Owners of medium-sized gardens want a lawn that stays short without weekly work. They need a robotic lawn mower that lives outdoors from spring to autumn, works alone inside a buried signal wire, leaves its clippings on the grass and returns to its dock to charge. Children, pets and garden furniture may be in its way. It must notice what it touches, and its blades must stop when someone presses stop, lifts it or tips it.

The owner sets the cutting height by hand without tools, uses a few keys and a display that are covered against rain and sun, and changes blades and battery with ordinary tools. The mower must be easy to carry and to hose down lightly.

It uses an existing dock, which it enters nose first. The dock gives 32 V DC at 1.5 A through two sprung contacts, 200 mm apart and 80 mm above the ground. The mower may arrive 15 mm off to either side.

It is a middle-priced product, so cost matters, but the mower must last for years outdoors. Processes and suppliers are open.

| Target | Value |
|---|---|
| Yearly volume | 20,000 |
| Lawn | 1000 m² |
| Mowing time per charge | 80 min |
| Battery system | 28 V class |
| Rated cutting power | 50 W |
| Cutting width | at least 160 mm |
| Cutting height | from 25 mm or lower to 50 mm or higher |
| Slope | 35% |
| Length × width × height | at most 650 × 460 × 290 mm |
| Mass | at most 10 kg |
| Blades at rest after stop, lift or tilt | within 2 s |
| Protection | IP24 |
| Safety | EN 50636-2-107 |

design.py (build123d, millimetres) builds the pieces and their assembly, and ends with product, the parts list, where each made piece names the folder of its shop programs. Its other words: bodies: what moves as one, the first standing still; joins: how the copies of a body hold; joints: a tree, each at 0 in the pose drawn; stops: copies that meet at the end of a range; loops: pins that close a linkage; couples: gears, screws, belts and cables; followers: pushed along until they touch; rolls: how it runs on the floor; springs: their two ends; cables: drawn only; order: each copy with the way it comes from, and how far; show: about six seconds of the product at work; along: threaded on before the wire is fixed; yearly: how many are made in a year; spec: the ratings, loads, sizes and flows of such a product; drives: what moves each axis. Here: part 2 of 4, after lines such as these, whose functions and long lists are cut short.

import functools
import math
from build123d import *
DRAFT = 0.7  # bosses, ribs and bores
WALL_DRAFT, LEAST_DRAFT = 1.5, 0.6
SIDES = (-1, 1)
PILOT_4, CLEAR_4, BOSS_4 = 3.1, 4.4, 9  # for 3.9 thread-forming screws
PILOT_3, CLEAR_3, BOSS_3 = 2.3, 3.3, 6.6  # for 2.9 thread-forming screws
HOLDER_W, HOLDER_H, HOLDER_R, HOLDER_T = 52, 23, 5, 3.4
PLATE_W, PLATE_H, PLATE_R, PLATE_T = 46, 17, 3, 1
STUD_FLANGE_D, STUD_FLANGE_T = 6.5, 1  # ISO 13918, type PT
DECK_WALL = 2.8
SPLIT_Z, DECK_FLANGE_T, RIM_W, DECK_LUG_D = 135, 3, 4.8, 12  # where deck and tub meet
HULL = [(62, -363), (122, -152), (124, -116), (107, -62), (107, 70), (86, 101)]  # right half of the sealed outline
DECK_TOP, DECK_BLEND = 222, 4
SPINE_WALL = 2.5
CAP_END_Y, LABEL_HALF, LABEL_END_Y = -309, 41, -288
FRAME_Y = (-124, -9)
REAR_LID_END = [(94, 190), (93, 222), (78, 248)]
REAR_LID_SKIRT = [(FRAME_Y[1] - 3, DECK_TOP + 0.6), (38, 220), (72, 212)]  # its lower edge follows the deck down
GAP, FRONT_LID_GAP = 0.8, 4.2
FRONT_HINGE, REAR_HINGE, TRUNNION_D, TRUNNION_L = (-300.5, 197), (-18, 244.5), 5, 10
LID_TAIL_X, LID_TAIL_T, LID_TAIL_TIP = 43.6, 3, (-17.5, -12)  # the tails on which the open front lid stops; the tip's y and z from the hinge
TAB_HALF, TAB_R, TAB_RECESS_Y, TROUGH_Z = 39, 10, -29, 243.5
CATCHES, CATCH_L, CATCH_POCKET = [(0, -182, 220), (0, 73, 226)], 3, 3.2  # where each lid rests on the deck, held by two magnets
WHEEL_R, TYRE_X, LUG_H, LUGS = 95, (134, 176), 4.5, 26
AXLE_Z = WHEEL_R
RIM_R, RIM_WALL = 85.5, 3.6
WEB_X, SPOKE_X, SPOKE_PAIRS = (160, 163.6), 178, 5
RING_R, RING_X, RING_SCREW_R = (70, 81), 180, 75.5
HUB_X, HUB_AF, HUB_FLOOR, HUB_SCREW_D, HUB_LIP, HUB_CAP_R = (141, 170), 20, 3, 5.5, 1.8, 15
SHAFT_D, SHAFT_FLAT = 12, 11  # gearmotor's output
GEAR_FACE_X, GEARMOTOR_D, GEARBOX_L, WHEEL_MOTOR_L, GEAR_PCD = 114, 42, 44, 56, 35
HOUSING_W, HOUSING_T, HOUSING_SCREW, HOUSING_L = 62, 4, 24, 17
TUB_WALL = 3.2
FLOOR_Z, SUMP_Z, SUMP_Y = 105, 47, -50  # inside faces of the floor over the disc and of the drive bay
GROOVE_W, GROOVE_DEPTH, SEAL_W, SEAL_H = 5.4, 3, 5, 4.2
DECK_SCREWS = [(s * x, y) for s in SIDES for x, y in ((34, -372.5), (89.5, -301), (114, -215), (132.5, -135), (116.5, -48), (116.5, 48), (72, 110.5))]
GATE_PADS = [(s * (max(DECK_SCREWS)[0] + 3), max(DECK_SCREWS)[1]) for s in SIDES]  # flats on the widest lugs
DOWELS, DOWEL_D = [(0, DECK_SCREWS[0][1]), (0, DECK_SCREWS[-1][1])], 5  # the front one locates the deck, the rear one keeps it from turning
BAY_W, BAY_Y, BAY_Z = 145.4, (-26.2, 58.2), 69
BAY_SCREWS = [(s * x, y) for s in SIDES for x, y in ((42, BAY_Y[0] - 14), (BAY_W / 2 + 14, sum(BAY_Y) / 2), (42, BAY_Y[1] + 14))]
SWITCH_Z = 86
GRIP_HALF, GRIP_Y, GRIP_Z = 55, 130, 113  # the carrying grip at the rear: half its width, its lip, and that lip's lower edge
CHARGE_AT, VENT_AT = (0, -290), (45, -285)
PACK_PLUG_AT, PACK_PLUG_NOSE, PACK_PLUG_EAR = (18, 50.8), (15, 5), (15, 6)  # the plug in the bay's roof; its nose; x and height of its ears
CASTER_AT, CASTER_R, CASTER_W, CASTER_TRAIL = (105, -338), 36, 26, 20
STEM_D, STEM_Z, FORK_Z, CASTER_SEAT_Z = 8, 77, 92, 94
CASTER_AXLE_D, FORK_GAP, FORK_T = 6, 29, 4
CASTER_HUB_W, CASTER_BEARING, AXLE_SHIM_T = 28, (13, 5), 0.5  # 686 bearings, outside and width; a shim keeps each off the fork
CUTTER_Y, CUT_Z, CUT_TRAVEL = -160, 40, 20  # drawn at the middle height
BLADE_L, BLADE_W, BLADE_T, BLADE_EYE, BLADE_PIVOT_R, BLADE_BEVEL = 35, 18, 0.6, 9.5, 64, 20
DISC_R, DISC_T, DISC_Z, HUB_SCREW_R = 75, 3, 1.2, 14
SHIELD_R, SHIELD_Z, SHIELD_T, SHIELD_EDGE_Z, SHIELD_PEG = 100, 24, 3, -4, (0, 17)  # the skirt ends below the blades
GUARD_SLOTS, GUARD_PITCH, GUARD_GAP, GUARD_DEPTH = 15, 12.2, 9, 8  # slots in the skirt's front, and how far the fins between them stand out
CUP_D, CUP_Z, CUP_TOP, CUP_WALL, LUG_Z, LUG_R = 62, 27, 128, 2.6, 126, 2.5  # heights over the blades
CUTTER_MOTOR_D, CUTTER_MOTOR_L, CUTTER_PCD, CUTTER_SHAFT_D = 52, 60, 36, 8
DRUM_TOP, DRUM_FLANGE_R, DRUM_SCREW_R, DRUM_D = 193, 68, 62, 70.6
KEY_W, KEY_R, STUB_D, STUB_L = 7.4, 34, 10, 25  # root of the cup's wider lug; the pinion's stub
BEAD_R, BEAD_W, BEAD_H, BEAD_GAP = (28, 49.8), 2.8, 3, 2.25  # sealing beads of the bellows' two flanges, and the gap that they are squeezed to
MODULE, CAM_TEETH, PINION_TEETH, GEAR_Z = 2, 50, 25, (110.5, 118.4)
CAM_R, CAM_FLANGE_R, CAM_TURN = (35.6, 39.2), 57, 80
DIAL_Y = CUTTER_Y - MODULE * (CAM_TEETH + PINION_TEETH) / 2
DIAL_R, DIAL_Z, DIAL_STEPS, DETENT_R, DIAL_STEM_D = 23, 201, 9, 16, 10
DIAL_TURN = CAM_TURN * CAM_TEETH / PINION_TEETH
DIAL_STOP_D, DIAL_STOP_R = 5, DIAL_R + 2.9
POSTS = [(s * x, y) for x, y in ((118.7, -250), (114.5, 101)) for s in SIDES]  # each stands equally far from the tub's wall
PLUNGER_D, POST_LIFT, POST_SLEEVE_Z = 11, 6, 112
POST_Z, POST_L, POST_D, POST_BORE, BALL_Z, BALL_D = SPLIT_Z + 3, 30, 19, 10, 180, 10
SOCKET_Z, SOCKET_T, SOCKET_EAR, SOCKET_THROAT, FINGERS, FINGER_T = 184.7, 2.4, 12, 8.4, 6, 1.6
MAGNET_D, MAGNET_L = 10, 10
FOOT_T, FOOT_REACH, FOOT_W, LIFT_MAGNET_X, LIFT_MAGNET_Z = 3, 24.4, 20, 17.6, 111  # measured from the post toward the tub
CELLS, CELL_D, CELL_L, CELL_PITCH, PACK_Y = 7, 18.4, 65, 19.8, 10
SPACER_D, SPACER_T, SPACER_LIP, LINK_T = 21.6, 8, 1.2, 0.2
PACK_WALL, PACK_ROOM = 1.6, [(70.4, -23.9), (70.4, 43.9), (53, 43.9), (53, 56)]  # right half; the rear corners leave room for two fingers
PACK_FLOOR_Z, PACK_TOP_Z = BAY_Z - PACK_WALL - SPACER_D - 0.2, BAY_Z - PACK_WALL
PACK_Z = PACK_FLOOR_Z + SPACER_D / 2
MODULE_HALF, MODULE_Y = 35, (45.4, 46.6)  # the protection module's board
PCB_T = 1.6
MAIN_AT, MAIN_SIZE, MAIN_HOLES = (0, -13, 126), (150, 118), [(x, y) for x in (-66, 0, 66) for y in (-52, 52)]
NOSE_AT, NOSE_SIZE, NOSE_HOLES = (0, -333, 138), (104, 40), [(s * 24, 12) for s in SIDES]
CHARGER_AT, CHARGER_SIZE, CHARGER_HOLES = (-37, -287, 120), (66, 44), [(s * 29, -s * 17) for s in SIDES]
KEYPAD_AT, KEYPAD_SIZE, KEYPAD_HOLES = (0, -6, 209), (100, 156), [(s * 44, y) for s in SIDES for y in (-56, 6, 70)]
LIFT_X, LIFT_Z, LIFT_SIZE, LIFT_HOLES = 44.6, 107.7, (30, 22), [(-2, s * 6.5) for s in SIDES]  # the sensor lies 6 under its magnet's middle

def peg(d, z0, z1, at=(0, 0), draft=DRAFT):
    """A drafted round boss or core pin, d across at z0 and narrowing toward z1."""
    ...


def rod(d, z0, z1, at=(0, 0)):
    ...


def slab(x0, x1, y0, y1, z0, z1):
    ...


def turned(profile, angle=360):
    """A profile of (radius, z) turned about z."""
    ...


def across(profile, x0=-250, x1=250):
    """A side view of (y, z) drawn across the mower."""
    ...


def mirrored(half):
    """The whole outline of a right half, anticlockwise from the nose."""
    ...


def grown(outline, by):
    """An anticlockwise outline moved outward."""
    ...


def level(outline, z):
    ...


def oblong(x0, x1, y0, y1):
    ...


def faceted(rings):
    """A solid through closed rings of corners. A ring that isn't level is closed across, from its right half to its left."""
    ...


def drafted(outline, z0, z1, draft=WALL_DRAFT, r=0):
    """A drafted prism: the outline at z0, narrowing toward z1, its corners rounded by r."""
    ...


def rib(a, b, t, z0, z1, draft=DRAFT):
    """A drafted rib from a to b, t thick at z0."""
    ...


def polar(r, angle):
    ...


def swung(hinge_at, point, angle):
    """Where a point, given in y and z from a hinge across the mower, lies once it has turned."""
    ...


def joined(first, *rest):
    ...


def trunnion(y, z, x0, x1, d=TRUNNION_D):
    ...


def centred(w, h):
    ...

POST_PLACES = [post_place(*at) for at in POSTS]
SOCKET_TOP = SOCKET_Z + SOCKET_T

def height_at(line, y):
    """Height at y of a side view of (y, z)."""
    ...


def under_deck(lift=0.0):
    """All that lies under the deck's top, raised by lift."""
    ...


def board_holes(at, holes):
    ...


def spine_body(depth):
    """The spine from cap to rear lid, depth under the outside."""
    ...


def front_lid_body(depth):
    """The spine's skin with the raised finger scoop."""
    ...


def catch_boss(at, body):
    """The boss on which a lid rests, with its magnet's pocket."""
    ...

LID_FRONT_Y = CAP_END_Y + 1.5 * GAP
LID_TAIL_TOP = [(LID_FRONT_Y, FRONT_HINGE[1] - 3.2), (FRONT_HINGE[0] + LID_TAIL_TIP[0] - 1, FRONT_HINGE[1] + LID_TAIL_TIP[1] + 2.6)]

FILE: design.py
def make_front_lid():
    y, z = FRONT_HINGE
    notch = LABEL_HALF + GAP
    plan = mirrored([(notch, LABEL_END_Y + 2.6), (notch, LID_FRONT_Y), (90, LID_FRONT_Y), (90, FRAME_Y[0] - GAP)])
    with BuildPart() as lid:
        add(front_lid_body(0))
        add(front_lid_body(SPINE_WALL), mode=Mode.SUBTRACT)
        # hinge lugs that run out in gussets, and trunnions
        gusset = across([(y - 5, z - 4), (y + 14, z - 4), (y + 60, z + 30), (y - 5, z + 30)])
        add([((rib((s * (notch + 1), y - 4), (s * (notch + 1), y + 62), 3.2, z - 4, 230, -DRAFT) & gusset).solid() & spine_body(1)).solid() for s in SIDES])
        add(catch_boss(CATCHES[0], spine_body(1)))
        add(drafted(plan, 130, 275, 0), mode=Mode.INTERSECT)
        add(under_deck(FRONT_LID_GAP), mode=Mode.SUBTRACT)
        # the tails reach under the cap, and swing down against their stops on the deck
        tail = across([(LID_FRONT_Y, z + 20), *LID_TAIL_TOP, swung(FRONT_HINGE, LID_TAIL_TIP, 0), (y - 3, z - 13), (y + 12, z - 3), (y + 12, z + 20)])
        add([((rib((s * LID_TAIL_X, y - 25), (s * LID_TAIL_X, y + 14), LID_TAIL_T, z - 14, 230, -DRAFT) & tail).solid() & spine_body(1)).solid() for s in SIDES])
        add([trunnion(y, z, s * (notch + 1), s * (notch - TRUNNION_L)) for s in SIDES])
    return lid.part


def rear_lid_body(depth):
    """The spine's end; its front is rounded about the hinge."""
    r, high = TAB_R - depth, (height_at([p[::-1] for p in REAR_LID_END], 280), 280)
    end = grown([(0, REAR_LID_END[0][1]), *REAR_LID_END[:2], high, (0, high[1])], -depth)[-2:0:-1]
    front = [swung(REAR_HINGE, point, angle) for point, angle in (((r, 0), 178), ((r, 0), 150), ((r, 0), 120), ((r, -45), 120))]
    with BuildPart() as side_view:
        with BuildSketch(Plane.YZ):
            with BuildLine():
                ThreePointArc(*front[:3])
                Polyline(*front[2:], *end, (front[0][0] - 1.5, end[-1][1]), front[0])
            make_face()
        extrude(amount=100, both=True)
    return (spine_body(depth) & side_view.solid()).solid()


def under_tab():
    return slab(-90, 90, REAR_HINGE[0] - 30, REAR_HINGE[0] - 5.5, 200, REAR_HINGE[1])


def under_rear_lid():
    """All that lies under the lid's lower edge, with the finger notch in its end."""
    front, _, (rear, low) = REAR_LID_SKIRT
    with BuildPart() as room:
        with BuildSketch(Plane.YZ):
            with BuildLine():
                ThreePointArc(*REAR_LID_SKIRT)
                Polyline((rear, low), (200, low), (200, 100), (-100, 100), (-100, front[1]), front)
            make_face()
        extrude(amount=200, both=True)
        add(drafted(oblong(-16, 16, REAR_LID_END[0][0] - 9, REAR_LID_END[0][0] + 7), low - 1, low + 12))
    return room.solid()


def make_rear_lid():
    y, z = REAR_HINGE
    plan = mirrored([(TAB_HALF, y - 2 * TAB_R), (TAB_HALF, FRAME_Y[1] + 2 * GAP), (90, FRAME_Y[1] + 2 * GAP), (90, 110)])
    with BuildPart() as lid:
        add(rear_lid_body(0))
        add(rear_lid_body(SPINE_WALL), mode=Mode.SUBTRACT)
        # hinge lugs and trunnions
        add([(rib((s * (TAB_HALF - 1), y - 4), (s * (TAB_HALF - 1), y + 9), 3.2, z - 4, 260, -DRAFT) & rear_lid_body(1)).solid() for s in SIDES])
        add(catch_boss(CATCHES[1], rear_lid_body(1)))
        add([under_rear_lid(), under_tab()], mode=Mode.SUBTRACT)
        add(drafted(plan, 130, 275, 0), mode=Mode.INTERSECT)
        add([trunnion(y, z, s * (TAB_HALF - 1), s * (TAB_HALF + TRUNNION_L - 1.5)) for s in SIDES])
    return lid.part


PLATE_SEAT = HOLDER_T - PLATE_T + 0.2


def make_plate_holder():
    with BuildPart() as holder:
        add(drafted(centred(HOLDER_W, HOLDER_H), 0, HOLDER_T, WALL_DRAFT, HOLDER_R))
        add(drafted(centred(PLATE_W + 0.4, PLATE_H + 0.4), PLATE_SEAT, HOLDER_T + 1, -3, PLATE_R + 0.2), mode=Mode.SUBTRACT)
        Hole(2.7)
        add(peg(STUD_FLANGE_D + 1, PLATE_SEAT, PLATE_SEAT - STUD_FLANGE_T - 0.4, draft=3), mode=Mode.SUBTRACT)  # room for the stud's weld flange
    return holder.part


def make_charging_plate():
    with BuildPart() as plate:
        with BuildSketch():
            RectangleRounded(PLATE_W, PLATE_H, PLATE_R)
        extrude(amount=PLATE_T)
    return plate.part


# ================================================================ drive wheels; their own z is the mower's x
def spoke_angles():
    return [90 + k * 360 / SPOKE_PAIRS for k in range(SPOKE_PAIRS)]


def hexagon(af):
    return [polar(af / math.sqrt(3), 60 * k) for k in range(6)]


def hub_body():
    return drafted(hexagon(HUB_AF), *HUB_X, 0, 1)


def make_wheel():
    inner, outer = TYRE_X[0], RING_X - 2.5
    bore = RIM_R - RIM_WALL
    with BuildPart() as wheel:
        # rim, with draft both ways from the web, and the web
        add(turned([(0, WEB_X[0]), (bore, WEB_X[0]), (bore + 0.4, inner), (RIM_R - 0.4, inner), (RIM_R, WEB_X[0]), (RIM_R - 0.3, outer), (bore + 0.3, outer), (bore, WEB_X[1]), (0, WEB_X[1])]))
        # paired spokes and the ring for the cap
        add([rib(polar(HUB_CAP_R + 1, a + s * 9), polar(bore + 1, a + s * 15), 4, WEB_X[1] - 1, SPOKE_X) for a in spoke_angles() for s in SIDES])
        add(turned([(RING_R[0] - 0.3, outer - 0.6), (bore + 0.3, outer - 0.6), (bore + 0.3, outer), (bore + 0.3, RING_X), (RING_R[0] - 0.3, RING_X)]), mode=Mode.SUBTRACT)
        add(peg(2 * HUB_CAP_R + 6.4, WEB_X[1] - 1, SPOKE_X))
        add(rod(2 * HUB_CAP_R, HUB_X[1], RING_X), mode=Mode.SUBTRACT)
        add(peg(2 * HUB_CAP_R - 1, HUB_X[1], WEB_X[1]), mode=Mode.SUBTRACT)
        # it is moulded round its steel hub and over both of the hub's ends; ribs behind the web
        add([drafted(hexagon(HUB_AF + 6.4), WEB_X[0] + 1, HUB_X[0] - HUB_LIP, LEAST_DRAFT), drafted(hexagon(HUB_AF + 6), WEB_X[0] + 1, HUB_X[1], LEAST_DRAFT), peg(HUB_AF + 5, HUB_X[1], HUB_X[1] + HUB_LIP)])
        add([rib(polar(HUB_AF / 2 + 2, a), polar(bore + 1, a), 3, WEB_X[0] + 1, HUB_X[0] + 3) for a in [a + 18 + 36 * k for a in spoke_angles() for k in (0, 1)]])
        add([hub_body(), rod(HUB_AF - 4, HUB_X[0] - HUB_LIP, RING_X)], mode=Mode.SUBTRACT)
        add([rod(CLEAR_3, WEB_X[0] - 1, WEB_X[1] + 1, polar(RING_SCREW_R, a)) for a in spoke_angles()], mode=Mode.SUBTRACT)
    return wheel.part


def make_tyre():
    """A band moulded over the rim, with two staggered rows of lugs."""
    (inner, outer), root = TYRE_X, WHEEL_R - LUG_H
    rim_at_outer = RIM_R - 0.3 * (outer - WEB_X[0]) / (RING_X - 2.5 - WEB_X[0])
    with BuildPart() as tyre:
        add(turned([(RIM_R - 0.4, inner), (root - 1, inner), (root, WEB_X[0]), (root - 1, outer), (rim_at_outer, outer), (RIM_R, WEB_X[0])]))
        for row, end in enumerate((inner, outer)):
            with PolarLocations(0, LUGS, row * 180 / LUGS - 90):
                add(drafted([(root - 2, -3.6), (WHEEL_R - 0.03, -2.4), (WHEEL_R - 0.03, 2.4), (root - 2, 3.6)], WEB_X[0], end, 1))
    return tyre.part


def make_wheel_ring():
    with BuildPart() as ring:
        add(turned([(RING_R[0], RING_X - 3), (RING_R[1], RING_X - 3), (RING_R[1] - 0.04, RING_X - 1), (RING_R[1] - 1.5, RING_X), (RING_R[0] + 1.5, RING_X), (RING_R[0] + 0.1, RING_X - 1)]))
        with PolarLocations(RING_SCREW_R, SPOKE_PAIRS, 90):
            add(peg(BOSS_3, RING_X - 2, WEB_X[1]))
            add(peg(PILOT_3, WEB_X[1], RING_X - 2.5, draft=LEAST_DRAFT), mode=Mode.SUBTRACT)
    return ring.part


def make_wheel_cap():
    r = HUB_CAP_R + 0.3  # squeezed in the wheel
    with BuildPart() as cap:
        add(turned([(0, RING_X + 1), (r, RING_X + 1), (HUB_CAP_R + 2.6, SPOKE_X + 1), (HUB_CAP_R + 2.6, SPOKE_X), (r, SPOKE_X), (r, SPOKE_X - 2.8), (r - 0.1, SPOKE_X - 5), (r - 0.9, SPOKE_X - 6), (r - 2.1, SPOKE_X - 6), (r - 2.3, RING_X - 1), (0, RING_X - 1)]))
    return cap.part


def d_section(d, over_flat, z0, z1):
    """A round with one flat, which faces -y."""
    return rod(d, z0, z1).cut(slab(-d, d, -d, d / 2 - over_flat, z0, z1))


def hub_bore():
    """The D bore with its lead-in."""
    return joined(d_section(SHAFT_D + 0.05, SHAFT_FLAT + 0.05, HUB_X[0], HUB_X[1] - HUB_FLOOR), peg(SHAFT_D + 1.2, HUB_X[0], HUB_X[0] + 2, draft=45))


def make_wheel_hub():
    """The wheel screw clamps its floor against the shaft's end, steel on steel."""
    with BuildPart() as hub:
        add(hub_body())
        add([hub_bore(), rod(HUB_SCREW_D, *HUB_X)], mode=Mode.SUBTRACT)
    return hub.part


GEAR_SCREWS = [polar(GEAR_PCD / 2, 90 * k) for k in range(4)]
HOUSING_SCREWS = [(a * HOUSING_SCREW, b * HOUSING_SCREW) for a in SIDES for b in SIDES]
BEARING_SEAT_D, BEARING_W, PILOT_D, PILOT_L = 23.98, 6, 25, 2  # two 6901 bearings, 24 x 6, behind the gearbox's pilot
DRIVE_BEARING_Z, SEAT_END = (PILOT_L, PILOT_L + BEARING_W), PILOT_L + 2 * BEARING_W


def face_groove(z, way):
    """For a 45 x 2 O-ring, squeezed by a quarter."""
    return turned([(22.4, z), (25.1, z), (25.1, z + 1.5 * way), (22.4, z + 1.5 * way)])


def make_axle_housing():
    """Carries the gearmotor, both bearings and a 12 x 19 x 5 lip seal."""
    pilot, seat, top = PILOT_D / 2 + 0.05, BEARING_SEAT_D / 2, HOUSING_L + 5
    with BuildPart() as housing:
        add(drafted(centred(HOUSING_W, HOUSING_W), 0, HOUSING_T, WALL_DRAFT, 7))
        add([peg(30.6, 1, HOUSING_L), peg(24.6, HOUSING_L - 1, top), *(peg(9.4, 1, HOUSING_L, at) for at in GEAR_SCREWS)])
        add(turned([(0, 0), (pilot + 0.4, 0), (pilot, 0.4), (pilot, PILOT_L), (seat + 0.3, PILOT_L), (seat, PILOT_L + 0.5), (seat, SEAT_END), (10.4, SEAT_END), (10.4, SEAT_END + 0.8),
                    (7, SEAT_END + 0.8), (7, HOUSING_L), (9.47, HOUSING_L), (9.47, top - 0.5), (10, top), (0, top)]), mode=Mode.SUBTRACT)
        add([*(peg(4.3, HOUSING_L, 0, at, -DRAFT) for at in GEAR_SCREWS), *(rod(CLEAR_4, 0, HOUSING_T, at) for at in HOUSING_SCREWS)], mode=Mode.SUBTRACT)
        add(face_groove(0, 1), mode=Mode.SUBTRACT)
    return housing.part


# ================================================================ tub and battery
def wheel_place(side):
    """z points outward along the rear axle."""
    return Pos(0, 0, AXLE_Z) * Rot(0, 90 * side, 0) * Rot(0, 0, 90 * side)


TUB_DRAFT, RIM_Z = 1, SPLIT_Z - 5.5
TUB_BOTTOM = SUMP_Z - TUB_WALL
CASTERS = [(s * CASTER_AT[0], CASTER_AT[1]) for s in SIDES]
DRUM_SCREWS = [polar(DRUM_SCREW_R, 45 + 90 * k) for k in range(4)]
DRUM_PEGS = [polar(DRUM_SCREW_R, a) for a in (0, 180)]
LIFT_BOARDS = [place * Pos(LIFT_X, 0, LIFT_Z) * Rot(0, 0, 180) for place in POST_PLACES]
LIFT_SCREWS = [tuple((place * Pos(*at)).position)[:2] for place in LIFT_BOARDS for at in LIFT_HOLES]
PACK_PLUG_SCREWS = [(PACK_PLUG_AT[0] + s * PACK_PLUG_EAR[0], PACK_PLUG_AT[1]) for s in SIDES]
ROOF_Z = BAY_Z + TUB_WALL
SWITCH_PLACE = Pos(0, HULL[-1][1] - RIM_W + TUB_WALL - (RIM_Z - SWITCH_Z) * math.tan(math.radians(TUB_DRAFT)), SWITCH_Z) * Rot(-90 - TUB_DRAFT, 0, 0)


def tub_body(depth):
    rise = SPLIT_Z + depth
    walls = drafted(grown(mirrored(HULL), TUB_WALL - RIM_W - depth + (rise - RIM_Z) * math.tan(math.radians(TUB_DRAFT))), rise, 30, TUB_DRAFT)
    floor = FLOOR_Z - TUB_WALL
    side_view = grown([(-400, floor), (SUMP_Y - 6, floor), (SUMP_Y - 3, TUB_BOTTOM), (130, TUB_BOTTOM), (130, 160), (-400, 160)], -depth)
    return (walls & across(side_view)).solid()


def pillars():
    """Where the boards stand in the tub: place, the floor's inside face, and the board's underside."""
    main = [(at, FLOOR_Z if at[1] < SUMP_Y else ROOF_Z, MAIN_AT[2]) for at in board_holes(MAIN_AT, MAIN_HOLES)]
    front = [(at, FLOOR_Z, place[2]) for place, holes in ((NOSE_AT, NOSE_HOLES), (CHARGER_AT, CHARGER_HOLES)) for at in board_holes(place, holes)]
    return main + front + [(at, FLOOR_Z if at[1] < SUMP_Y else SUMP_Z, LIFT_Z) for at in LIFT_SCREWS]


def make_tub():
    hull, plate_z, floor = mirrored(HULL), SPLIT_Z - 3, FLOOR_Z - TUB_WALL
    bay = oblong(-BAY_W / 2, BAY_W / 2, *BAY_Y)
    with BuildPart() as tub:
        add(tub_body(0))
        # rim, screw lugs, and the outriggers for casters and posts
        add(drafted(grown(hull, RIM_W), SPLIT_Z, RIM_Z, DRAFT))
        with BuildSketch(Plane.XY.offset(plate_z)):
            with Locations(*DECK_SCREWS, *DOWELS):
                Circle(6)
            with Locations(*GATE_PADS):
                Rectangle(6, 8)
            with Locations(*CASTERS, *POSTS):
                Circle(14)
            Polygon(*mirrored([(60, -360), (103, -351.5), (118.5, -340), (132, -252), (124, -238), (93, -224)]), align=None)
            Polygon(*mirrored([(103, 66), (125, 93), (115, 114.5), (72, 115), (60, 103)]), align=None)
            Polygon(*mirrored([(GRIP_HALF + 8, HULL[-1][1]), (GRIP_HALF + 4, GRIP_Y + 4)]), align=None)
        extrude(amount=3)
        hanging = [peg(BOSS_4, plate_z + 1, SPLIT_Z - 15, at) for at in DECK_SCREWS]
        hanging += [peg(22, plate_z + 1, CASTER_SEAT_Z, at, LEAST_DRAFT) for at in CASTERS] + [peg(PLUNGER_D + 6, plate_z + 1, POST_SLEEVE_Z, at) for at in POSTS]
        add(hanging + [rib((s * 96, -338), (s * x, y), 3.4, plate_z + 1, FLOOR_Z + 2) for s in SIDES for x, y in ((61.5, -352), (72, -316))])
        # the carrying grip: fingers hook behind its lip, and two cheeks tie it to the rear wall
        add(drafted(oblong(-GRIP_HALF - TUB_WALL, GRIP_HALF + TUB_WALL, HULL[-1][1] - 14, GRIP_Y + TUB_WALL), plate_z + 1, GRIP_Z, TUB_DRAFT, 8)
            .cut(drafted(oblong(-GRIP_HALF, GRIP_HALF, HULL[-1][1] - 20, GRIP_Y), plate_z + 1, GRIP_Z, -TUB_DRAFT, 8 - TUB_WALL)))
        with Locations(*level(DOWELS, SPLIT_Z)):
            add(turned([(0, 0), (DOWEL_D / 2, 0), (DOWEL_D / 2 - 0.05, 4), (1, 8), (0, 8)]))
        # collars, in which the gearboxes centre their housings, and bosses for these
        with Locations(*map(wheel_place, SIDES)):
            add([peg(51, GEAR_FACE_X, 102, draft=-1), *(peg(BOSS_4, GEAR_FACE_X, 102, at, -1) for at in HOUSING_SCREWS)])
        add(tub_body(TUB_WALL), mode=Mode.SUBTRACT)
        with Locations(*map(wheel_place, SIDES)):
            add([peg(GEARMOTOR_D + 0.6, GEAR_FACE_X, 98, draft=LEAST_DRAFT), peg(GEARMOTOR_D + 1.8, GEAR_FACE_X, GEAR_FACE_X - 2, draft=30), *(rod(PILOT_4, GEAR_FACE_X, GEAR_FACE_X - 10.5, at) for at in HOUSING_SCREWS)], mode=Mode.SUBTRACT)
        # battery bay, pillars for the boards, bosses under the drum, and guard ribs ahead of the disc
        add([drafted(grown(bay, TUB_WALL), ROOF_Z, SUMP_Z - 1, -DRAFT), *(peg(BOSS_4, SUMP_Z - 1, SUMP_Z + 12.5, at) for at in BAY_SCREWS)])
        add([*(peg(7, top, foot - 1, at, -2) for at, foot, top in pillars()), *(peg(BOSS_4, floor + 1, FLOOR_Z - 13, (x, y + CUTTER_Y)) for x, y in DRUM_SCREWS),
             *(peg(BOSS_3, floor + 1, top - 12, at) for at, foot, top in pillars() if top - 12 < foot), *(rib((x, -352), (x, -312), 3, floor + 1, 64) for x in range(-42, 43, 12))])
        add(drafted(bay, BAY_Z, TUB_BOTTOM - 1, -DRAFT), mode=Mode.SUBTRACT)
        # bosses for the pack's plug, pegs that locate the drum, and fences that keep the leads off the height cam
        add([*(peg(BOSS_3, ROOF_Z + PACK_PLUG_EAR[1], ROOF_Z - 1, at, -DRAFT) for at in PACK_PLUG_SCREWS), *(peg(4, FLOOR_Z, FLOOR_Z + 3, (x, y + CUTTER_Y), 4) for x, y in DRUM_PEGS),
             *(rib((s * (DRUM_FLANGE_R + 5), CUTTER_Y - 25), (s * (DRUM_FLANGE_R + 5), CUTTER_Y + 25), 2.4, FLOOR_Z - 1, FLOOR_Z + 22) for s in SIDES)])
        # seal groove, seats and holes
        add(drafted(grown(hull, GROOVE_W / 2), SPLIT_Z, SPLIT_Z - GROOVE_DEPTH, 1).cut(drafted(grown(hull, -GROOVE_W / 2), SPLIT_Z, SPLIT_Z - GROOVE_DEPTH, -1)), mode=Mode.SUBTRACT)
        seats = [(0, CASTER_SEAT_Z), (8.4, CASTER_SEAT_Z), (7.98, CASTER_SEAT_Z + 0.4), (7.98, CASTER_SEAT_Z + 5), (6.8, CASTER_SEAT_Z + 5),
                 (7.1, SPLIT_Z - 5), (7.98, SPLIT_Z - 5), (7.98, SPLIT_Z - 0.4), (8.4, SPLIT_Z), (0, SPLIT_Z)]  # two 688 bearings, 16 x 5
        add([*(Pos(*at) * turned(seats) for at in CASTERS), *(peg(PLUNGER_D + 0.4, POST_SLEEVE_Z, SPLIT_Z, at, -LEAST_DRAFT) for at in POSTS),
             *(peg(PILOT_4, SPLIT_Z, SPLIT_Z - 12.5, at, LEAST_DRAFT) for at in DECK_SCREWS), *(peg(PILOT_4, TUB_BOTTOM, SUMP_Z + 10, at, LEAST_DRAFT) for at in BAY_SCREWS),
             *(peg(PILOT_4, FLOOR_Z, FLOOR_Z - 10.5, (x, y + CUTTER_Y), LEAST_DRAFT) for x, y in DRUM_SCREWS), *(peg(PILOT_3, top, top - 9.5, at, LEAST_DRAFT) for at, _, top in pillars()),
             *(peg(3.2, top - 12, foot - TUB_WALL, at, -2) for at, foot, top in pillars() if top - 12 > foot),
             *(peg(PILOT_3, ROOF_Z + PACK_PLUG_EAR[1], BAY_Z + 1.6, at, LEAST_DRAFT) for at in PACK_PLUG_SCREWS),
             Pos(0, CUTTER_Y) * turned([(0, floor), (46, floor), (46, FLOOR_Z - 1), (BEAD_R[1] + 2, FLOOR_Z - 1), (BEAD_R[1] + 2, FLOOR_Z), (0, FLOOR_Z)]),
             peg(12.4, floor, FLOOR_Z, CHARGE_AT, 1), peg(4, floor, FLOOR_Z, VENT_AT, 1), Pos(*PACK_PLUG_AT) * drafted(grown(centred(*PACK_PLUG_NOSE), 0.3), BAY_Z, ROOF_Z, 1),
             SWITCH_PLACE * peg(16.4, 0.1, -TUB_WALL - 0.5, draft=1.5)], mode=Mode.SUBTRACT)
    return tub.part


def make_main_seal():
    """An eight-sided cord of closed-cell foam that follows the tub's groove; drawn free, the deck squeezes it by 29%."""
    z = SPLIT_Z - GROOVE_DEPTH
    r, chamfer = SEAL_W / 2, 0.8
    steps = [(r - chamfer, z), (r, z + chamfer), (r, z + SEAL_H - chamfer), (r - chamfer, z + SEAL_H)]
    with BuildPart() as seal:
        add(faceted([level(grown(mirrored(HULL), w), h) for w, h in steps]))
        add(faceted([level(grown(mirrored(HULL), -w), h) for w, h in steps]), mode=Mode.SUBTRACT)
    return seal.part


BAY_MID, BAY_L = sum(BAY_Y) / 2, BAY_Y[1] - BAY_Y[0]
LID_SEAT_Z = TUB_BOTTOM - 2  # the 3 mm foam gasket is squeezed to this gap
LID_BOTTOM = LID_SEAT_Z - 2.4


def make_battery_lid():
    outline = grown(oblong(-BAY_W / 2, BAY_W / 2, *BAY_Y), 20)
    with BuildPart() as lid:
        add(drafted(outline, TUB_BOTTOM, LID_BOTTOM, WALL_DRAFT, 8))
        add(drafted(oblong(-BAY_W / 2 - 8.5, BAY_W / 2 + 8.5, BAY_Y[0] - 8.5, BAY_Y[1] + 8.5), TUB_BOTTOM, LID_SEAT_Z, WALL_DRAFT, 5), mode=Mode.SUBTRACT)
        add([rib((x, BAY_Y[0] - 16), (x, BAY_Y[1] + 16), 2, LID_BOTTOM + 1, LID_BOTTOM - 4) for x in (-72, -52, -32, -11, 11, 32, 52, 72)])
        add([rod(CLEAR_4, TUB_BOTTOM, LID_BOTTOM, at) for at in BAY_SCREWS], mode=Mode.SUBTRACT)
    return lid.part


GASKET_OUTER, GASKET_INNER, PAD_SIZE, FILM_SIZE = (BAY_W + 15, BAY_L + 15, 5), (BAY_W + 3, BAY_L + 3, 2), (100, 50, 3), (60, 28, 3)
GASKET_T, PAD_T, FILM_T = 3, 3, 0.5


def flat_piece(outer, t, inner=None):
    with BuildPart() as piece:
        with BuildSketch():
            RectangleRounded(*outer)
            if inner:
                RectangleRounded(*inner, mode=Mode.SUBTRACT)
        extrude(amount=t)
    return piece.part


def make_battery_gasket():
    return flat_piece(GASKET_OUTER, GASKET_T, GASKET_INNER)


def make_battery_pad():
    return flat_piece(PAD_SIZE, PAD_T)


LINK_SIZE, TAB_SIZE, TAB_SHIFT = (CELL_PITCH + 8, 8, 1.5), (14, 8, 1.5), 3
CELL_X = [(k - (CELLS - 1) / 2) * CELL_PITCH for k in range(CELLS)]


def make_cell_link():
    return flat_piece(LINK_SIZE, LINK_T)


def make_cell_tab():
    return flat_piece(TAB_SIZE, LINK_T)


def make_cell_spacer():
    """The cells stop against its lips, between which the links lie sunk."""
    r = CELL_D / 2  # 18650 cells
    with BuildPart() as spacer:
        add([peg(SPACER_D, 0, SPACER_T + SPACER_LIP, (x, 0), LEAST_DRAFT) for x in CELL_X])
        with Locations(*((x, 0) for x in CELL_X)):
            add(turned([(0, 0), (r + 0.35, 0), (r - 0.01, 0.5), (r - 0.09, SPACER_T), (0, SPACER_T)]), mode=Mode.SUBTRACT)
        add(slab(-80, 80, -LINK_SIZE[1] / 2 - 0.5, LINK_SIZE[1] / 2 + 0.5, SPACER_T, SPACER_T + SPACER_LIP), mode=Mode.SUBTRACT)
    return spacer.part


def pack_outline(grow):
    """The room in the pack, at the height of its cover."""
    return grown(mirrored(PACK_ROOM), grow + (PACK_TOP_Z - PACK_FLOOR_Z) * math.tan(math.radians(LEAST_DRAFT)))

def make_pack_tray():
    wall_y, rear = (PACK_ROOM[1][1] + MODULE_Y[0]) / 2, PACK_ROOM[-1][1] + 0.8
    with BuildPart() as tray:
        add(drafted(pack_outline(PACK_WALL), PACK_TOP_Z, PACK_FLOOR_Z - PACK_WALL, LEAST_DRAFT))
        add(drafted(pack_outline(0), PACK_TOP_Z, PACK_FLOOR_Z, LEAST_DRAFT), mode=Mode.SUBTRACT)
        # a wall between the cells and the protection module, whose board slides down between it and four ribs
        add(rib((-MODULE_HALF - 4, wall_y), (MODULE_HALF + 4, wall_y), 1.45, PACK_FLOOR_Z - 0.5, PACK_TOP_Z - 2.5, LEAST_DRAFT))
        add([rib((s * x, y), (s * x, rear), 1.3, PACK_FLOOR_Z - 0.5, PACK_Z - 2, LEAST_DRAFT) for s in SIDES for x, y in ((MODULE_HALF + 0.8, wall_y), (MODULE_HALF - 3.5, MODULE_Y[1] + 0.1))])
    return tray.part


def make_pack_cover():
    """Welded onto the tray; a short lip at each side and two at the front locate it."""
    (x, front), rear = pack_outline(-0.7)[0], PACK_Y + CELL_L / 2 - SPACER_T - 2
    with BuildPart() as cover:
        add(drafted(pack_outline(PACK_WALL), PACK_TOP_Z, BAY_Z, 15))
        add([rib((s * x, 2 * PACK_Y - rear), (s * x, rear), 1.2, PACK_TOP_Z, PACK_TOP_Z - 2, 3) for s in SIDES])
        add([rib((x + CELL_PITCH / 2 - 2, front), (x + CELL_PITCH / 2 + 2, front), 1.2, PACK_TOP_Z, PACK_TOP_Z - 2, 3) for x in CELL_X[1:-1:3]])
        add(Pos(*PACK_PLUG_AT) * drafted(grown(centred(*PACK_PLUG_NOSE), 0.4), PACK_TOP_Z, BAY_Z, -25), mode=Mode.SUBTRACT)
    return cover.part


# ================================================================ casters
def make_caster_fork():
    top, half = STEM_Z + 4, FORK_GAP / 2
    side_view = [(-11, top), (-10.6, STEM_Z - 3), (CASTER_TRAIL - 8, CASTER_R - 4), (CASTER_TRAIL - 4, CASTER_R - 8), (CASTER_TRAIL + 4, CASTER_R - 8), (CASTER_TRAIL + 8, CASTER_R - 3), (CASTER_TRAIL + 9, top)]
    with BuildPart() as fork:
        add(drafted(oblong(-half - FORK_T - 0.4, half + FORK_T + 0.4, -20, 40), top, 20, LEAST_DRAFT))
        add(across(side_view), mode=Mode.INTERSECT)
        add(drafted(oblong(-half, half, -30, 50), STEM_Z, 19, -LEAST_DRAFT), mode=Mode.SUBTRACT)
        add([peg(15, top - 1, FORK_Z), (across([(6, top - 1), (CASTER_TRAIL + 8, top - 1), (6, FORK_Z - 1)]) & rib((0, 0), (0, 40), 2.6, top - 1, FORK_Z)).solid()])
        add(make_caster_stem(), mode=Mode.SUBTRACT)  # moulded over the stem's knurled foot
        add(trunnion(CASTER_TRAIL, CASTER_R, -30, 30, CASTER_AXLE_D + 0.2), mode=Mode.SUBTRACT)
    return fork.part


def make_caster_wheel():
    """A sealed bearing is pushed into each end of its hub, up to a shoulder."""
    w, r, hub, seat, shoulder = CASTER_W / 2, CASTER_R, CASTER_HUB_W / 2, CASTER_BEARING[0] / 2 - 0.02, CASTER_HUB_W / 2 - CASTER_BEARING[1]
    with BuildPart() as wheel:
        with BuildSketch(Plane.XZ):
            with BuildLine():
                half = [(5.5, 0), (5.7, shoulder), (seat - 0.03, shoulder), (seat + 0.015, hub - 0.4), (seat + 0.4, hub), (8.8, hub), (9, 1.8), (r - 4.2, 1.8), (r - 4, 6), (r - 3.8, w), (r - 1.8, w)]
                Polyline(*((x, -z) for x, z in half[:0:-1]), *half)
                ThreePointArc(half[-1], (r, 0), (r - 1.8, -w))
            make_face()
        revolve(axis=Axis.Z)
        add([rib(polar(8, a), polar(r - 3, a), 2.4, s, s * (w - 2)) for a in range(0, 360, 60) for s in SIDES])
    return wheel.part


STEM_FOOT, STEM_TOP, STEM_COLLAR_D, STEM_GROOVE = STEM_Z + 2.5, SPLIT_Z + 3.5, 10.4, (7, SPLIT_Z + 0.4, 0.95)  # groove for a DIN 6799 clip: diameter, height, width


def make_caster_stem():
    r, (groove_d, groove_z, groove_w), foot = STEM_D / 2, STEM_GROOVE, STEM_FOOT
    with BuildPart() as stem:
        add(turned([(0, foot), (r - 0.5, foot), (r, foot + 0.5), (r, FORK_Z), (STEM_COLLAR_D / 2, FORK_Z), (STEM_COLLAR_D / 2, CASTER_SEAT_Z), (r, CASTER_SEAT_Z), (r, groove_z),
                    (groove_d / 2, groove_z), (groove_d / 2, groove_z + groove_w), (r, groove_z + groove_w), (r, STEM_TOP - 0.5), (r - 0.5, STEM_TOP), (0, STEM_TOP)]))
    return stem.part


AXLE_GRIP, AXLE_L, AXLE_HEAD, AXLE_R = FORK_GAP + 2 * FORK_T + 0.3, 40.5, (10, 2), CASTER_AXLE_D / 2 - 0.04  # it slips through the bearings, whose inner rings stand still under the load


def make_caster_axle():
    """A headed pin with a groove for a DIN 6799 clip; z = 0 is under its head."""
    r, (head_d, head_t) = AXLE_R, AXLE_HEAD
    with BuildPart() as axle:
        add(turned([(0, -head_t), (head_d / 2 - 0.4, -head_t), (head_d / 2, 0.4 - head_t), (head_d / 2, 0), (r, 0), (r, AXLE_GRIP), (2.5, AXLE_GRIP), (2.5, AXLE_GRIP + 0.75),
                    (r, AXLE_GRIP + 0.75), (r, AXLE_L - 0.5), (r - 0.5, AXLE_L), (0, AXLE_L)]))
    return axle.part


# ================================================================ cutter; z = 0 is the underside of the blades
BLADE_ANGLES = (30, 150, 270)
HUB_SCREWS = [polar(HUB_SCREW_R, a + 60) for a in BLADE_ANGLES]
CUTTER_SCREWS = [polar(CUTTER_PCD / 2, 45 + 90 * k) for k in range(4)]
HUB_Z, HUB_FLANGE_D, HUB_BOSS_D, HUB_PILOT_D, SET_SCREW_Z, HUB_CHAMFER = (6.5, 9, 15, 24.5), 38, 18, 13, 19.5, 0.4
BLADE_HOLE_D, BLADE_CORNER, SHOULDER_D, BLADE_SCREW_HEAD, BLADE_SCREW_L, THREAD_RELIEF = 6.3, 1, 6, (9.4, 2.4), 6, (3.1, 1)


def make_blade():
    """Both long edges are ground from above; the origin is the eye."""
    run = BLADE_T / math.tan(math.radians(BLADE_BEVEL))
    with BuildPart() as blade:
        with BuildSketch(Plane.YZ.offset(-BLADE_EYE)):
            Polygon((-BLADE_W / 2, 0), (BLADE_W / 2, 0), (BLADE_W / 2 - run, BLADE_T), (run - BLADE_W / 2, BLADE_T), align=None)
        extrude(amount=BLADE_L)
        with BuildSketch():
            with Locations((BLADE_L / 2 - BLADE_EYE, 0)):
                RectangleRounded(BLADE_L, BLADE_W, BLADE_CORNER)
        extrude(amount=BLADE_T, mode=Mode.INTERSECT)
        Hole(BLADE_HOLE_D / 2)
    return blade.part


def make_blade_screw():
    """M4 shoulder screw; z = 0 is the face on which the blade lies."""
    (head_d, head_t), top, (relief_d, relief_l) = BLADE_SCREW_HEAD, DISC_Z + BLADE_SCREW_L, THREAD_RELIEF
    with BuildPart() as screw:
        add(turned([(0, -head_t), (head_d / 2 - 0.6, -head_t), (head_d / 2, 0.6 - head_t), (head_d / 2, 0), (SHOULDER_D / 2, 0), (SHOULDER_D / 2, DISC_Z),
                    (relief_d / 2, DISC_Z), (relief_d / 2, DISC_Z + relief_l), (2, DISC_Z + relief_l), (2, top), (0, top)]))
        add(slab(-head_d, head_d, -0.6, 0.6, -head_t, 1.2 - head_t), mode=Mode.SUBTRACT)
    return screw.part


def make_blade_disc():
    low, high = DISC_Z, HUB_Z[1] - DISC_T
    with BuildPart() as disc:
        add(turned([(HUB_PILOT_D / 2 + 0.1, high), (23, high), (34, low), (DISC_R, low), (DISC_R - 0.1, low + 6), (DISC_R - 2.4, low + 6), (DISC_R - 2.6, low + DISC_T),
                    (34.8, low + DISC_T), (23.8, high + DISC_T), (HUB_PILOT_D / 2 + 0.1, high + DISC_T)]))
        add([rib(polar(28, a), polar(DISC_R - 1.5, a), 2.2, low + 2.8, low + 5.6) for a in range(0, 360, 60)])
        add([peg(10.4, low + 1, low + 9, polar(BLADE_PIVOT_R, a)) for a in BLADE_ANGLES])
        add([*(rod(4.96, low, low + 7, polar(BLADE_PIVOT_R, a)) for a in BLADE_ANGLES), *(rod(CLEAR_4, high, high + DISC_T, at) for at in HUB_SCREWS)], mode=Mode.SUBTRACT)
    return disc.part


def make_disc_hub():
    (z0, z1, z2, z3), c = HUB_Z, HUB_CHAMFER
    pilot, flange, boss, bore = HUB_PILOT_D / 2, HUB_FLANGE_D / 2, HUB_BOSS_D / 2, CUTTER_SHAFT_D / 2
    with BuildPart() as hub:
        add(turned([(bore, z0 + c), (bore + c, z0), (pilot - c, z0), (pilot, z0 + c), (pilot, z1), (flange - c, z1), (flange, z1 + c), (flange, z2 - c), (flange - c, z2),
                    (boss, z2), (boss, z3 - c), (boss - c, z3), (bore + c, z3), (bore, z3 - c)]))
        add([*(rod(4, z1, z2, at) for at in HUB_SCREWS), Pos(0, 0, SET_SCREW_Z) * Rot(90, 0, 0) * rod(4, 0, boss + 1)], mode=Mode.SUBTRACT)  # tapped M4
    return hub.part


def shield_front():
    """The skirt is deeper in front, where the slots leave a comb of fins that keeps hands and feet out."""
    r, top, half = SHIELD_R + GUARD_DEPTH, SHIELD_Z + SHIELD_T, ((GUARD_SLOTS + 1) * GUARD_PITCH - GUARD_GAP) / 2
    arc = turned([(SHIELD_R - 1.5, SHIELD_EDGE_Z), (r, SHIELD_EDGE_Z), (r - 0.4, top), (SHIELD_R - 12, top), (SHIELD_R - 12, top - 1), (SHIELD_R - 1.5, SHIELD_Z - 6.5)])
    return (arc & drafted(oblong(-half, half, -r - 9, -33), SHIELD_EDGE_Z - 1, top + 1, DRAFT)).solid()


def shield_slots():
    """They lie along the mower's way, across the whole cut, and let the grass in."""
    return [rib((k * GUARD_PITCH, -SHIELD_R - 20), (k * GUARD_PITCH, -35), GUARD_GAP, SHIELD_EDGE_Z - 1, SHIELD_Z - 0.5) for k in range(-(GUARD_SLOTS // 2), GUARD_SLOTS // 2 + 1)]


def make_blade_shield():
    """Smooth inside, so that clippings don't lodge."""
    top, r, bead, groove = SHIELD_Z + SHIELD_T, SHIELD_R, BEAD_R[0], SHIELD_Z + SHIELD_T - BEAD_GAP
    with BuildPart() as shield:
        add(turned([(10, SHIELD_Z), (bead - 5.5, SHIELD_Z), (bead - 3.5, groove - 2.2), (bead + 3.5, groove - 2.2), (bead + 6, SHIELD_Z), (r - 10.5, SHIELD_Z), (r - 3.3, SHIELD_Z - 7), (r - 3, SHIELD_EDGE_Z),
                    (r, SHIELD_EDGE_Z), (r - 0.3, SHIELD_Z - 5.8), (r - 9.3, top), (36, top), (35, top - 1), (bead + 2.2, top - 1), (bead + 2, groove), (bead - 2, groove), (bead - 2.2, top), (10, top)]))
        add(shield_front())
        add(shield_slots(), mode=Mode.SUBTRACT)
        add([rib(polar(47, a), polar(r - 11, a), 2.2, top - 1, top + 3) for a in range(0, 360, 60)])
        add([rod(CLEAR_4, SHIELD_Z, top, at) for at in (*CUTTER_SCREWS, SHIELD_PEG)], mode=Mode.SUBTRACT)
    return shield.part


def make_motor_cup():
    r, flare = CUP_D / 2, (CUP_TOP - CUP_Z) * math.tan(math.radians(LEAST_DRAFT))
    with BuildPart() as cup:
        add(turned([(0, CUP_Z), (r - 0.6, CUP_Z), (r, CUP_Z + 0.6), (r + flare, CUP_TOP), (0, CUP_TOP)]))
        # the two lugs ride on the cam and slide in the drum's slots
        add([trunnion(0, LUG_Z, -CAM_R[1] - 1, CAM_R[1] + 1, 2 * LUG_R).cut(slab(-50, 50, -5, 5, LUG_Z, CUP_TOP + 2)), slab(-CAM_R[1] - 1, CAM_R[1] + 1, -LUG_R, LUG_R, LUG_Z, CUP_TOP)])
        # one has a wider root, so that the cup fits one way only, and a peg turns the shield's comb to the front
        add([slab(r - 1, KEY_R, -KEY_W / 2, KEY_W / 2, LUG_Z - 1, CUP_TOP), peg(CLEAR_4 - 0.2, CUP_Z, CUP_Z - 2.6, SHIELD_PEG, 5)])
        add(turned([(0, CUP_Z), (10.1, CUP_Z), (10.1, CUP_Z + 3), (r - CUP_WALL, CUP_Z + 3), (r - CUP_WALL + flare, CUP_TOP), (0, CUP_TOP)]), mode=Mode.SUBTRACT)
        add([*(rod(CLEAR_4, CUP_Z, CUP_Z + 3, at) for at in CUTTER_SCREWS), face_groove(CUP_Z + 3, -1)], mode=Mode.SUBTRACT)  # the O-ring runs round the screws and the pilot
    return cup.part


BELLOWS_Z, BELLOWS_T = (CUT_Z + CUP_Z - 1, FLOOR_Z - 1), 1.25
BEAD_Z = (CUT_Z + CUP_Z - BEAD_GAP / 2, BELLOWS_Z[1] + BEAD_GAP / 2)
FOLDS = [((34.5, 43)[k % 2], BELLOWS_Z[0] + BELLOWS_T + (BELLOWS_Z[1] - BELLOWS_Z[0] - BELLOWS_T) * k / 7) for k in range(8)]


def make_bellows():
    """Drawn at the middle height. Its lower flange is clamped between cup and shield, its upper one between drum and tub.

    Each flange ends in a bead that is squeezed by a quarter. The folds are 0.8 thick, in 40 Shore A, so that the cutter's weight draws them out to the lowest height."""
    (low, high), t, half = BELLOWS_Z, BELLOWS_T, 0.75
    with BuildPart() as bellows:
        add(turned([(BEAD_R[0], low), (34.6, low), *((r + half, z) for r, z in FOLDS), (BEAD_R[1], high), (BEAD_R[1], high + t), (42.5, high + t), *((r - half, z) for r, z in FOLDS[::-1]), (BEAD_R[0], low + t)]))
        for r, z in zip(BEAD_R, BEAD_Z):
            with BuildSketch(Plane.XZ) as bead:
                with Locations((r, z)):
                    Rectangle(BEAD_W, BEAD_H)
                chamfer(bead.vertices(), 0.5)
            revolve(axis=Axis.Z)
    return bellows.part


# ================================================================ height unit
DRUM_TOP_OF_FLANGE, PINION_OFFSET = FLOOR_Z + 3, DIAL_Y - CUTTER_Y
SLOT_Z = CUT_Z - CUT_TRAVEL + LUG_Z - LUG_R - 0.5
WASHER_Z = GEAR_Z[0] + 0.3


def make_drum():
    flange, bore, lean = DRUM_TOP_OF_FLANGE, CUP_D / 2 + 0.85, (DRUM_TOP - FLOOR_Z) * math.tan(math.radians(LEAST_DRAFT))
    with BuildPart() as drum:
        with BuildSketch(Plane.XY.offset(FLOOR_Z)):
            Circle(DRUM_FLANGE_R)
            with Locations((0, PINION_OFFSET + 5)):
                SlotOverall(32, 22, rotation=90)
        extrude(amount=3)
        add(turned([(0, flange), (DRUM_D / 2, flange), (DRUM_D / 2 - lean, DRUM_TOP), (0, DRUM_TOP)]))
        # posts for the washers that keep the cam down, and the pinion's stub
        add([*(peg(BOSS_4, flange - 1, WASHER_Z, at) for at in DRUM_SCREWS), peg(STUB_D + 4, flange - 1, GEAR_Z[0] + 0.5, (0, PINION_OFFSET)),
             Pos(0, PINION_OFFSET) * turned([(0, flange), (STUB_D / 2, flange), (STUB_D / 2 - 0.28, flange + STUB_L), (STUB_D / 2 - 1, flange + STUB_L + 1.2), (0, flange + STUB_L + 1.2)])])
        add([turned([(0, FLOOR_Z), (bore, FLOOR_Z), (bore + lean, DRUM_TOP), (0, DRUM_TOP)]), *(rod(CLEAR_4, FLOOR_Z, WASHER_Z, at) for at in DRUM_SCREWS),
             peg(5.4, FLOOR_Z, flange + STUB_L - 1.5, (0, PINION_OFFSET)), *(rod(4.2, FLOOR_Z, flange, at) for at in DRUM_PEGS),
             turned([(BEAD_R[1] - 2.2, FLOOR_Z), (BEAD_R[1] + 2.2, FLOOR_Z), (BEAD_R[1] + 2, BELLOWS_Z[1] + BEAD_GAP), (BEAD_R[1] - 2, BELLOWS_Z[1] + BEAD_GAP)])], mode=Mode.SUBTRACT)
        add([rib((s * 20, 0), (s * 45, 0), w + 0.4, SLOT_Z, DRUM_TOP + 1, -LEAST_DRAFT) for s, w in zip(SIDES, (2 * LUG_R, KEY_W))], mode=Mode.SUBTRACT)
    return drum.part


def gear(teeth, z0, z1, phase, backlash=0.35):
    """An involute spur gear, 20 degrees, with a tooth at the angle phase."""
    pitch = MODULE * teeth / 2
    base, root, tip = pitch * math.cos(math.radians(20)), pitch - 1.25 * MODULE, pitch + MODULE
    involute = lambda r: math.tan(math.acos(base / r)) - math.acos(base / r)
    half = lambda r: math.degrees((math.pi * MODULE - backlash) / (4 * pitch) + involute(pitch) - involute(max(r, base)))
    start, edges = max(base, root + 0.5), []
    for k in range(teeth):
        a = phase + 360 * k / teeth
        up, down = ([(*polar(r, a + s * half(r)), z0) for r in (root, start, pitch, tip)] for s in SIDES)
        following = (*polar(root, a + 360 / teeth - half(root)), z0)
        edges += [Edge.make_line(*up[:2]), Edge.make_three_point_arc(*up[1:]), Edge.make_line(up[3], down[3]), Edge.make_three_point_arc(*down[:0:-1]), Edge.make_line(down[1], down[0]), Edge.make_line(down[0], following)]
    return Solid.extrude(Face(Wire(edges)), (0, 0, z1 - z0))


def timing_mark(y0, y1):
    """A raised line on a gear's face. The lines of cam and pinion meet when the two mesh rightly."""
    return rib((0, y0), (0, y1), 1.4, GEAR_Z[1] - 0.5, GEAR_Z[1] + 0.6)


CAM_LEAD = 360 * CUT_TRAVEL / CAM_TURN
RAMP_Z = CUT_Z + LUG_Z - LUG_R * math.hypot(1, CAM_LEAD / (2 * math.pi * (CAM_R[0] - 0.5))) - 0.02  # under the lugs
CAM_TOP = RAMP_Z + CAM_LEAD / 4 + 1


def make_height_cam():
    """A geared ring with two helical ramps; 160 degrees of it lift the cup by 40."""
    (inner, outer), foot, lead, middle, top = CAM_R, DRUM_TOP_OF_FLANGE, CAM_LEAD, RAMP_Z, CAM_TOP
    root = MODULE * (CAM_TEETH / 2 - 1.25)
    ramp = Face.make_surface_from_curves(*(Edge.make_spline([(*polar(r, a), middle + lead * a / 360) for a in range(-90, 91, 15)]) for r in (inner - 4, outer + 4)))
    over_ramp = Solid.extrude(ramp, (0, 0, lead))
    with BuildPart() as cam:
        add(peg(2 * outer, foot, top, draft=LEAST_DRAFT))
        add([over_ramp, over_ramp.rotate(Axis.Z, 180)], mode=Mode.SUBTRACT)
        with PolarLocations(0, 2):
            add(faceted([level(oblong(x, 0.5, -outer - 2, 3 - inner), z) for x, z in ((-0.2, middle - lead / 4 + 0.3), (-1.4, top))]), mode=Mode.SUBTRACT)
        add([rod(2 * CAM_FLANGE_R, foot, GEAR_Z[0]), gear(CAM_TEETH, *GEAR_Z, -90)])
        add(timing_mark(-outer - 2, -root - 2))
        add([peg(2 * inner, foot, top, draft=LEAST_DRAFT), turned([(outer - 0.2, foot), (root - 2.6, foot), (root - 2.8, GEAR_Z[1] - 2.5), (outer, GEAR_Z[1] - 2.5)])], mode=Mode.SUBTRACT)
    return cam.part


PINION_FLAT_Z, PINION_TOP, DIAL_UNDERSIDE = DIAL_Z + 1.5, DIAL_Z + 9, DIAL_Z + 0.4


def pinion_flat(play):
    return drafted(oblong(-9, 9, -9, 1.2 - DIAL_STEM_D / 2 - play), PINION_FLAT_Z + play, PINION_TOP + 1, -DRAFT)


def make_height_pinion():
    foot, web, shoulder, root = GEAR_Z[0] + 0.5, GEAR_Z[1] - 2.5, DIAL_Z - 7.3, MODULE * (PINION_TEETH / 2 - 1.25)
    with BuildPart() as pinion:
        add(gear(PINION_TEETH, foot, GEAR_Z[1], 90 + 180 / PINION_TEETH))
        add([peg(STUB_D + 6.2, web, shoulder, draft=LEAST_DRAFT), peg(DIAL_STEM_D + 0.1, shoulder, PINION_TOP, draft=LEAST_DRAFT), timing_mark(10, root - 1)])
        chamfer(pinion.faces().sort_by(Axis.Z)[-1].edges(), 0.8)
        add(pinion_flat(0), mode=Mode.SUBTRACT)
        add([turned([(7.8, foot), (root - 2.6, foot), (root - 2.8, web), (8, web)]), peg(STUB_D + 0.3, foot, shoulder - 3, draft=LEAST_DRAFT), peg(STUB_D + 1.3, foot, foot + 1, draft=45), peg(4.6, shoulder - 3, PINION_TOP - 11.5),
             peg(PILOT_3, PINION_TOP, PINION_TOP - 9, draft=LEAST_DRAFT)], mode=Mode.SUBTRACT)
    return pinion.part


DETENT_BALL_D, DIMPLE = 5, 0.6


def make_height_dial():
    low, high = DIAL_UNDERSIDE, DIAL_UNDERSIDE + 3
    steps = [-90 - DIAL_TURN + 2 * DIAL_TURN * k / (DIAL_STEPS - 1) for k in range(DIAL_STEPS)]
    tab = 180 - DIAL_TURN - math.degrees(math.asin(DIAL_STOP_D / 2 / DIAL_STOP_R))
    with BuildPart() as dial:
        add([rod(2 * DIAL_R, low, high), turned([(10, low), (DIAL_R + 4, low), (DIAL_R + 4, high), (10, high)], 2 * tab).rotate(Axis.Z, -90 - tab)])
        add([peg(16.4, high - 1, PINION_TOP + 2.5, draft=1), rib((0, 2 - DIAL_R), (0, DIAL_R - 2), 4, high - 1, PINION_TOP + 2.5, 2)])
        add([peg(DIAL_STEM_D + 0.16, low, PINION_TOP, draft=LEAST_DRAFT).cut(pinion_flat(0.1)), rod(CLEAR_3, PINION_TOP, PINION_TOP + 3)], mode=Mode.SUBTRACT)
        # a dimple and a tick for each 5 mm of height
        add([Pos(*polar(DETENT_R, a), low + DIMPLE - 3) * Solid.make_sphere(3) for a in steps], mode=Mode.SUBTRACT)
        add([rib(polar(DIAL_R - 5, a), polar(DIAL_R - 1, a), 1.2, high + 0.1, high - 0.4) for a in steps if abs(a + 90) > 1], mode=Mode.SUBTRACT)
    return dial.part


# ================================================================ shell posts
PLUNGER_Z, SPIGOT_D, SPIGOT_L = POST_SLEEVE_Z - POST_LIFT, POST_BORE + 0.5, 9
CLAMP_W, CLAMP_FROM_END = 5, 2
BARB_D, BARB_AT, BARB_L = POST_BORE + 1.8, CLAMP_FROM_END + CLAMP_W, 0.8  # the clamp lies between collar and barb
SPIGOT = [(SPIGOT_D / 2, 0), (SPIGOT_D / 2, BARB_AT), (BARB_D / 2, BARB_AT + 0.3), (BARB_D / 2, BARB_AT + BARB_L), (POST_BORE / 2 - 0.2, SPIGOT_L)]  # radius, and distance from the collar


def make_post_plunger():
    r, top = PLUNGER_D / 2, POST_Z + SPIGOT_L
    with BuildPart() as plunger:
        add(turned([(0, PLUNGER_Z), (r - 0.5, PLUNGER_Z), (r - 0.05, PLUNGER_Z + 0.5), (r + 0.22, SPLIT_Z), (POST_D / 2, SPLIT_Z), (POST_D / 2, POST_Z),
                    *((x, POST_Z + h) for x, h in SPIGOT), (0, top)]))
        add([peg(PILOT_4, PLUNGER_Z, PLUNGER_Z + 13, draft=LEAST_DRAFT), peg(6, top, PLUNGER_Z + 15.5)], mode=Mode.SUBTRACT)
    return plunger.part


def make_post_rubber():
    with BuildPart() as rubber:
        with BuildSketch():
            Circle(POST_D / 2)
            Circle(POST_BORE / 2, mode=Mode.SUBTRACT)
        extrude(amount=POST_L)
    return rubber.part


def make_post_head():
    seat, neck = POST_Z + POST_L, 3
    waist = BALL_Z - math.sqrt((BALL_D / 2) ** 2 - neck ** 2)
    with BuildPart() as head:
        with BuildSketch(Plane.XZ):
            with BuildLine():
                Polyline((0, BALL_Z + BALL_D / 2), (0, BALL_Z + 1.5), (1.4, BALL_Z + 1.5), (1.6, seat), (2.9, seat - 0.5), (3, seat - SPIGOT_L), *((x, seat - h) for x, h in SPIGOT[::-1]),
                         (POST_D / 2, seat), (POST_D / 2, seat + 2.2), (4.5, seat + 2.6), (neck, waist - 2), (neck, waist))
                ThreePointArc((neck, waist), (BALL_D / 2, BALL_Z), (0, BALL_Z + BALL_D / 2))
            make_face()
        revolve(axis=Axis.Z)
    return head.part


SOCKET_BORE_R = BALL_D / 2 + 0.15
SOCKET_LIP_Z = BALL_Z - math.sqrt((BALL_D / 2 + 0.1) ** 2 - (SOCKET_THROAT / 2) ** 2)


def socket_room():
    """The room for the ball, down to the fingers' lips."""
    return turned([(0, SOCKET_TOP), (SOCKET_BORE_R + 0.1, SOCKET_TOP), (SOCKET_BORE_R - 0.05, SOCKET_LIP_Z + 1.4), (SOCKET_THROAT / 2, SOCKET_LIP_Z), (0, SOCKET_LIP_Z)])


def make_post_socket():
    """A collet whose six fingers snap under the ball. It holds about 60 N wet and 75 N dry, and a palm presses it on."""
    bore, throat, lip, tip = SOCKET_BORE_R, SOCKET_THROAT / 2, SOCKET_LIP_Z, SOCKET_LIP_Z - 1.4
    with BuildPart() as socket:
        with BuildSketch(Plane.XY.offset(SOCKET_Z)):
            Circle(bore + 3)
            SlotCenterToCenter(2 * SOCKET_EAR, 8, rotation=90)
        extrude(amount=SOCKET_T)
        add(turned([(0, SOCKET_Z), (bore + FINGER_T, SOCKET_Z), (bore + FINGER_T - 0.15, lip + 1.5), (throat + 2, tip), (0, tip)]))
        add([socket_room(), turned([(0, tip), (throat + 1.2, tip), (throat, lip), (0, lip)]), *(rod(CLEAR_3, SOCKET_Z, SOCKET_TOP, (0, s * SOCKET_EAR)) for s in SIDES)], mode=Mode.SUBTRACT)
        add([rib((0, 0), polar(bore + 2.5, 360 * k / FINGERS), 1.1, SOCKET_Z, tip - 1, -1) for k in range(FINGERS)], mode=Mode.SUBTRACT)
    return socket.part


def make_post_foot():
    """Seat of the lift spring. Its flat end runs along the tub's wall, and carries the magnet that the sensor behind that wall sees."""
    cup, top = (LIFT_MAGNET_X, 0), LIFT_MAGNET_Z + MAGNET_L + 0.5
    with BuildPart() as foot:
        with BuildSketch(Plane.XY.offset(PLUNGER_Z)):
            Circle(12.5)
            Rectangle(FOOT_REACH, FOOT_W, align=(Align.MIN, Align.CENTER))
        extrude(amount=-FOOT_T)
        add(peg(2 * (FOOT_REACH - LIFT_MAGNET_X) - 0.1, PLUNGER_Z, top, cup, LEAST_DRAFT))
        add([peg(MAGNET_D + 0.35, top, LIFT_MAGNET_Z, cup, LEAST_DRAFT), peg(MAGNET_D - 0.6, PLUNGER_Z - FOOT_T, LIFT_MAGNET_Z - 2, cup), rod(CLEAR_4, PLUNGER_Z - FOOT_T, PLUNGER_Z)], mode=Mode.SUBTRACT)
    return foot.part


# ================================================================ keypad and boards
MAT_Z = (KEYPAD_AT[2] + PCB_T, DECK_TOP - DECK_WALL)
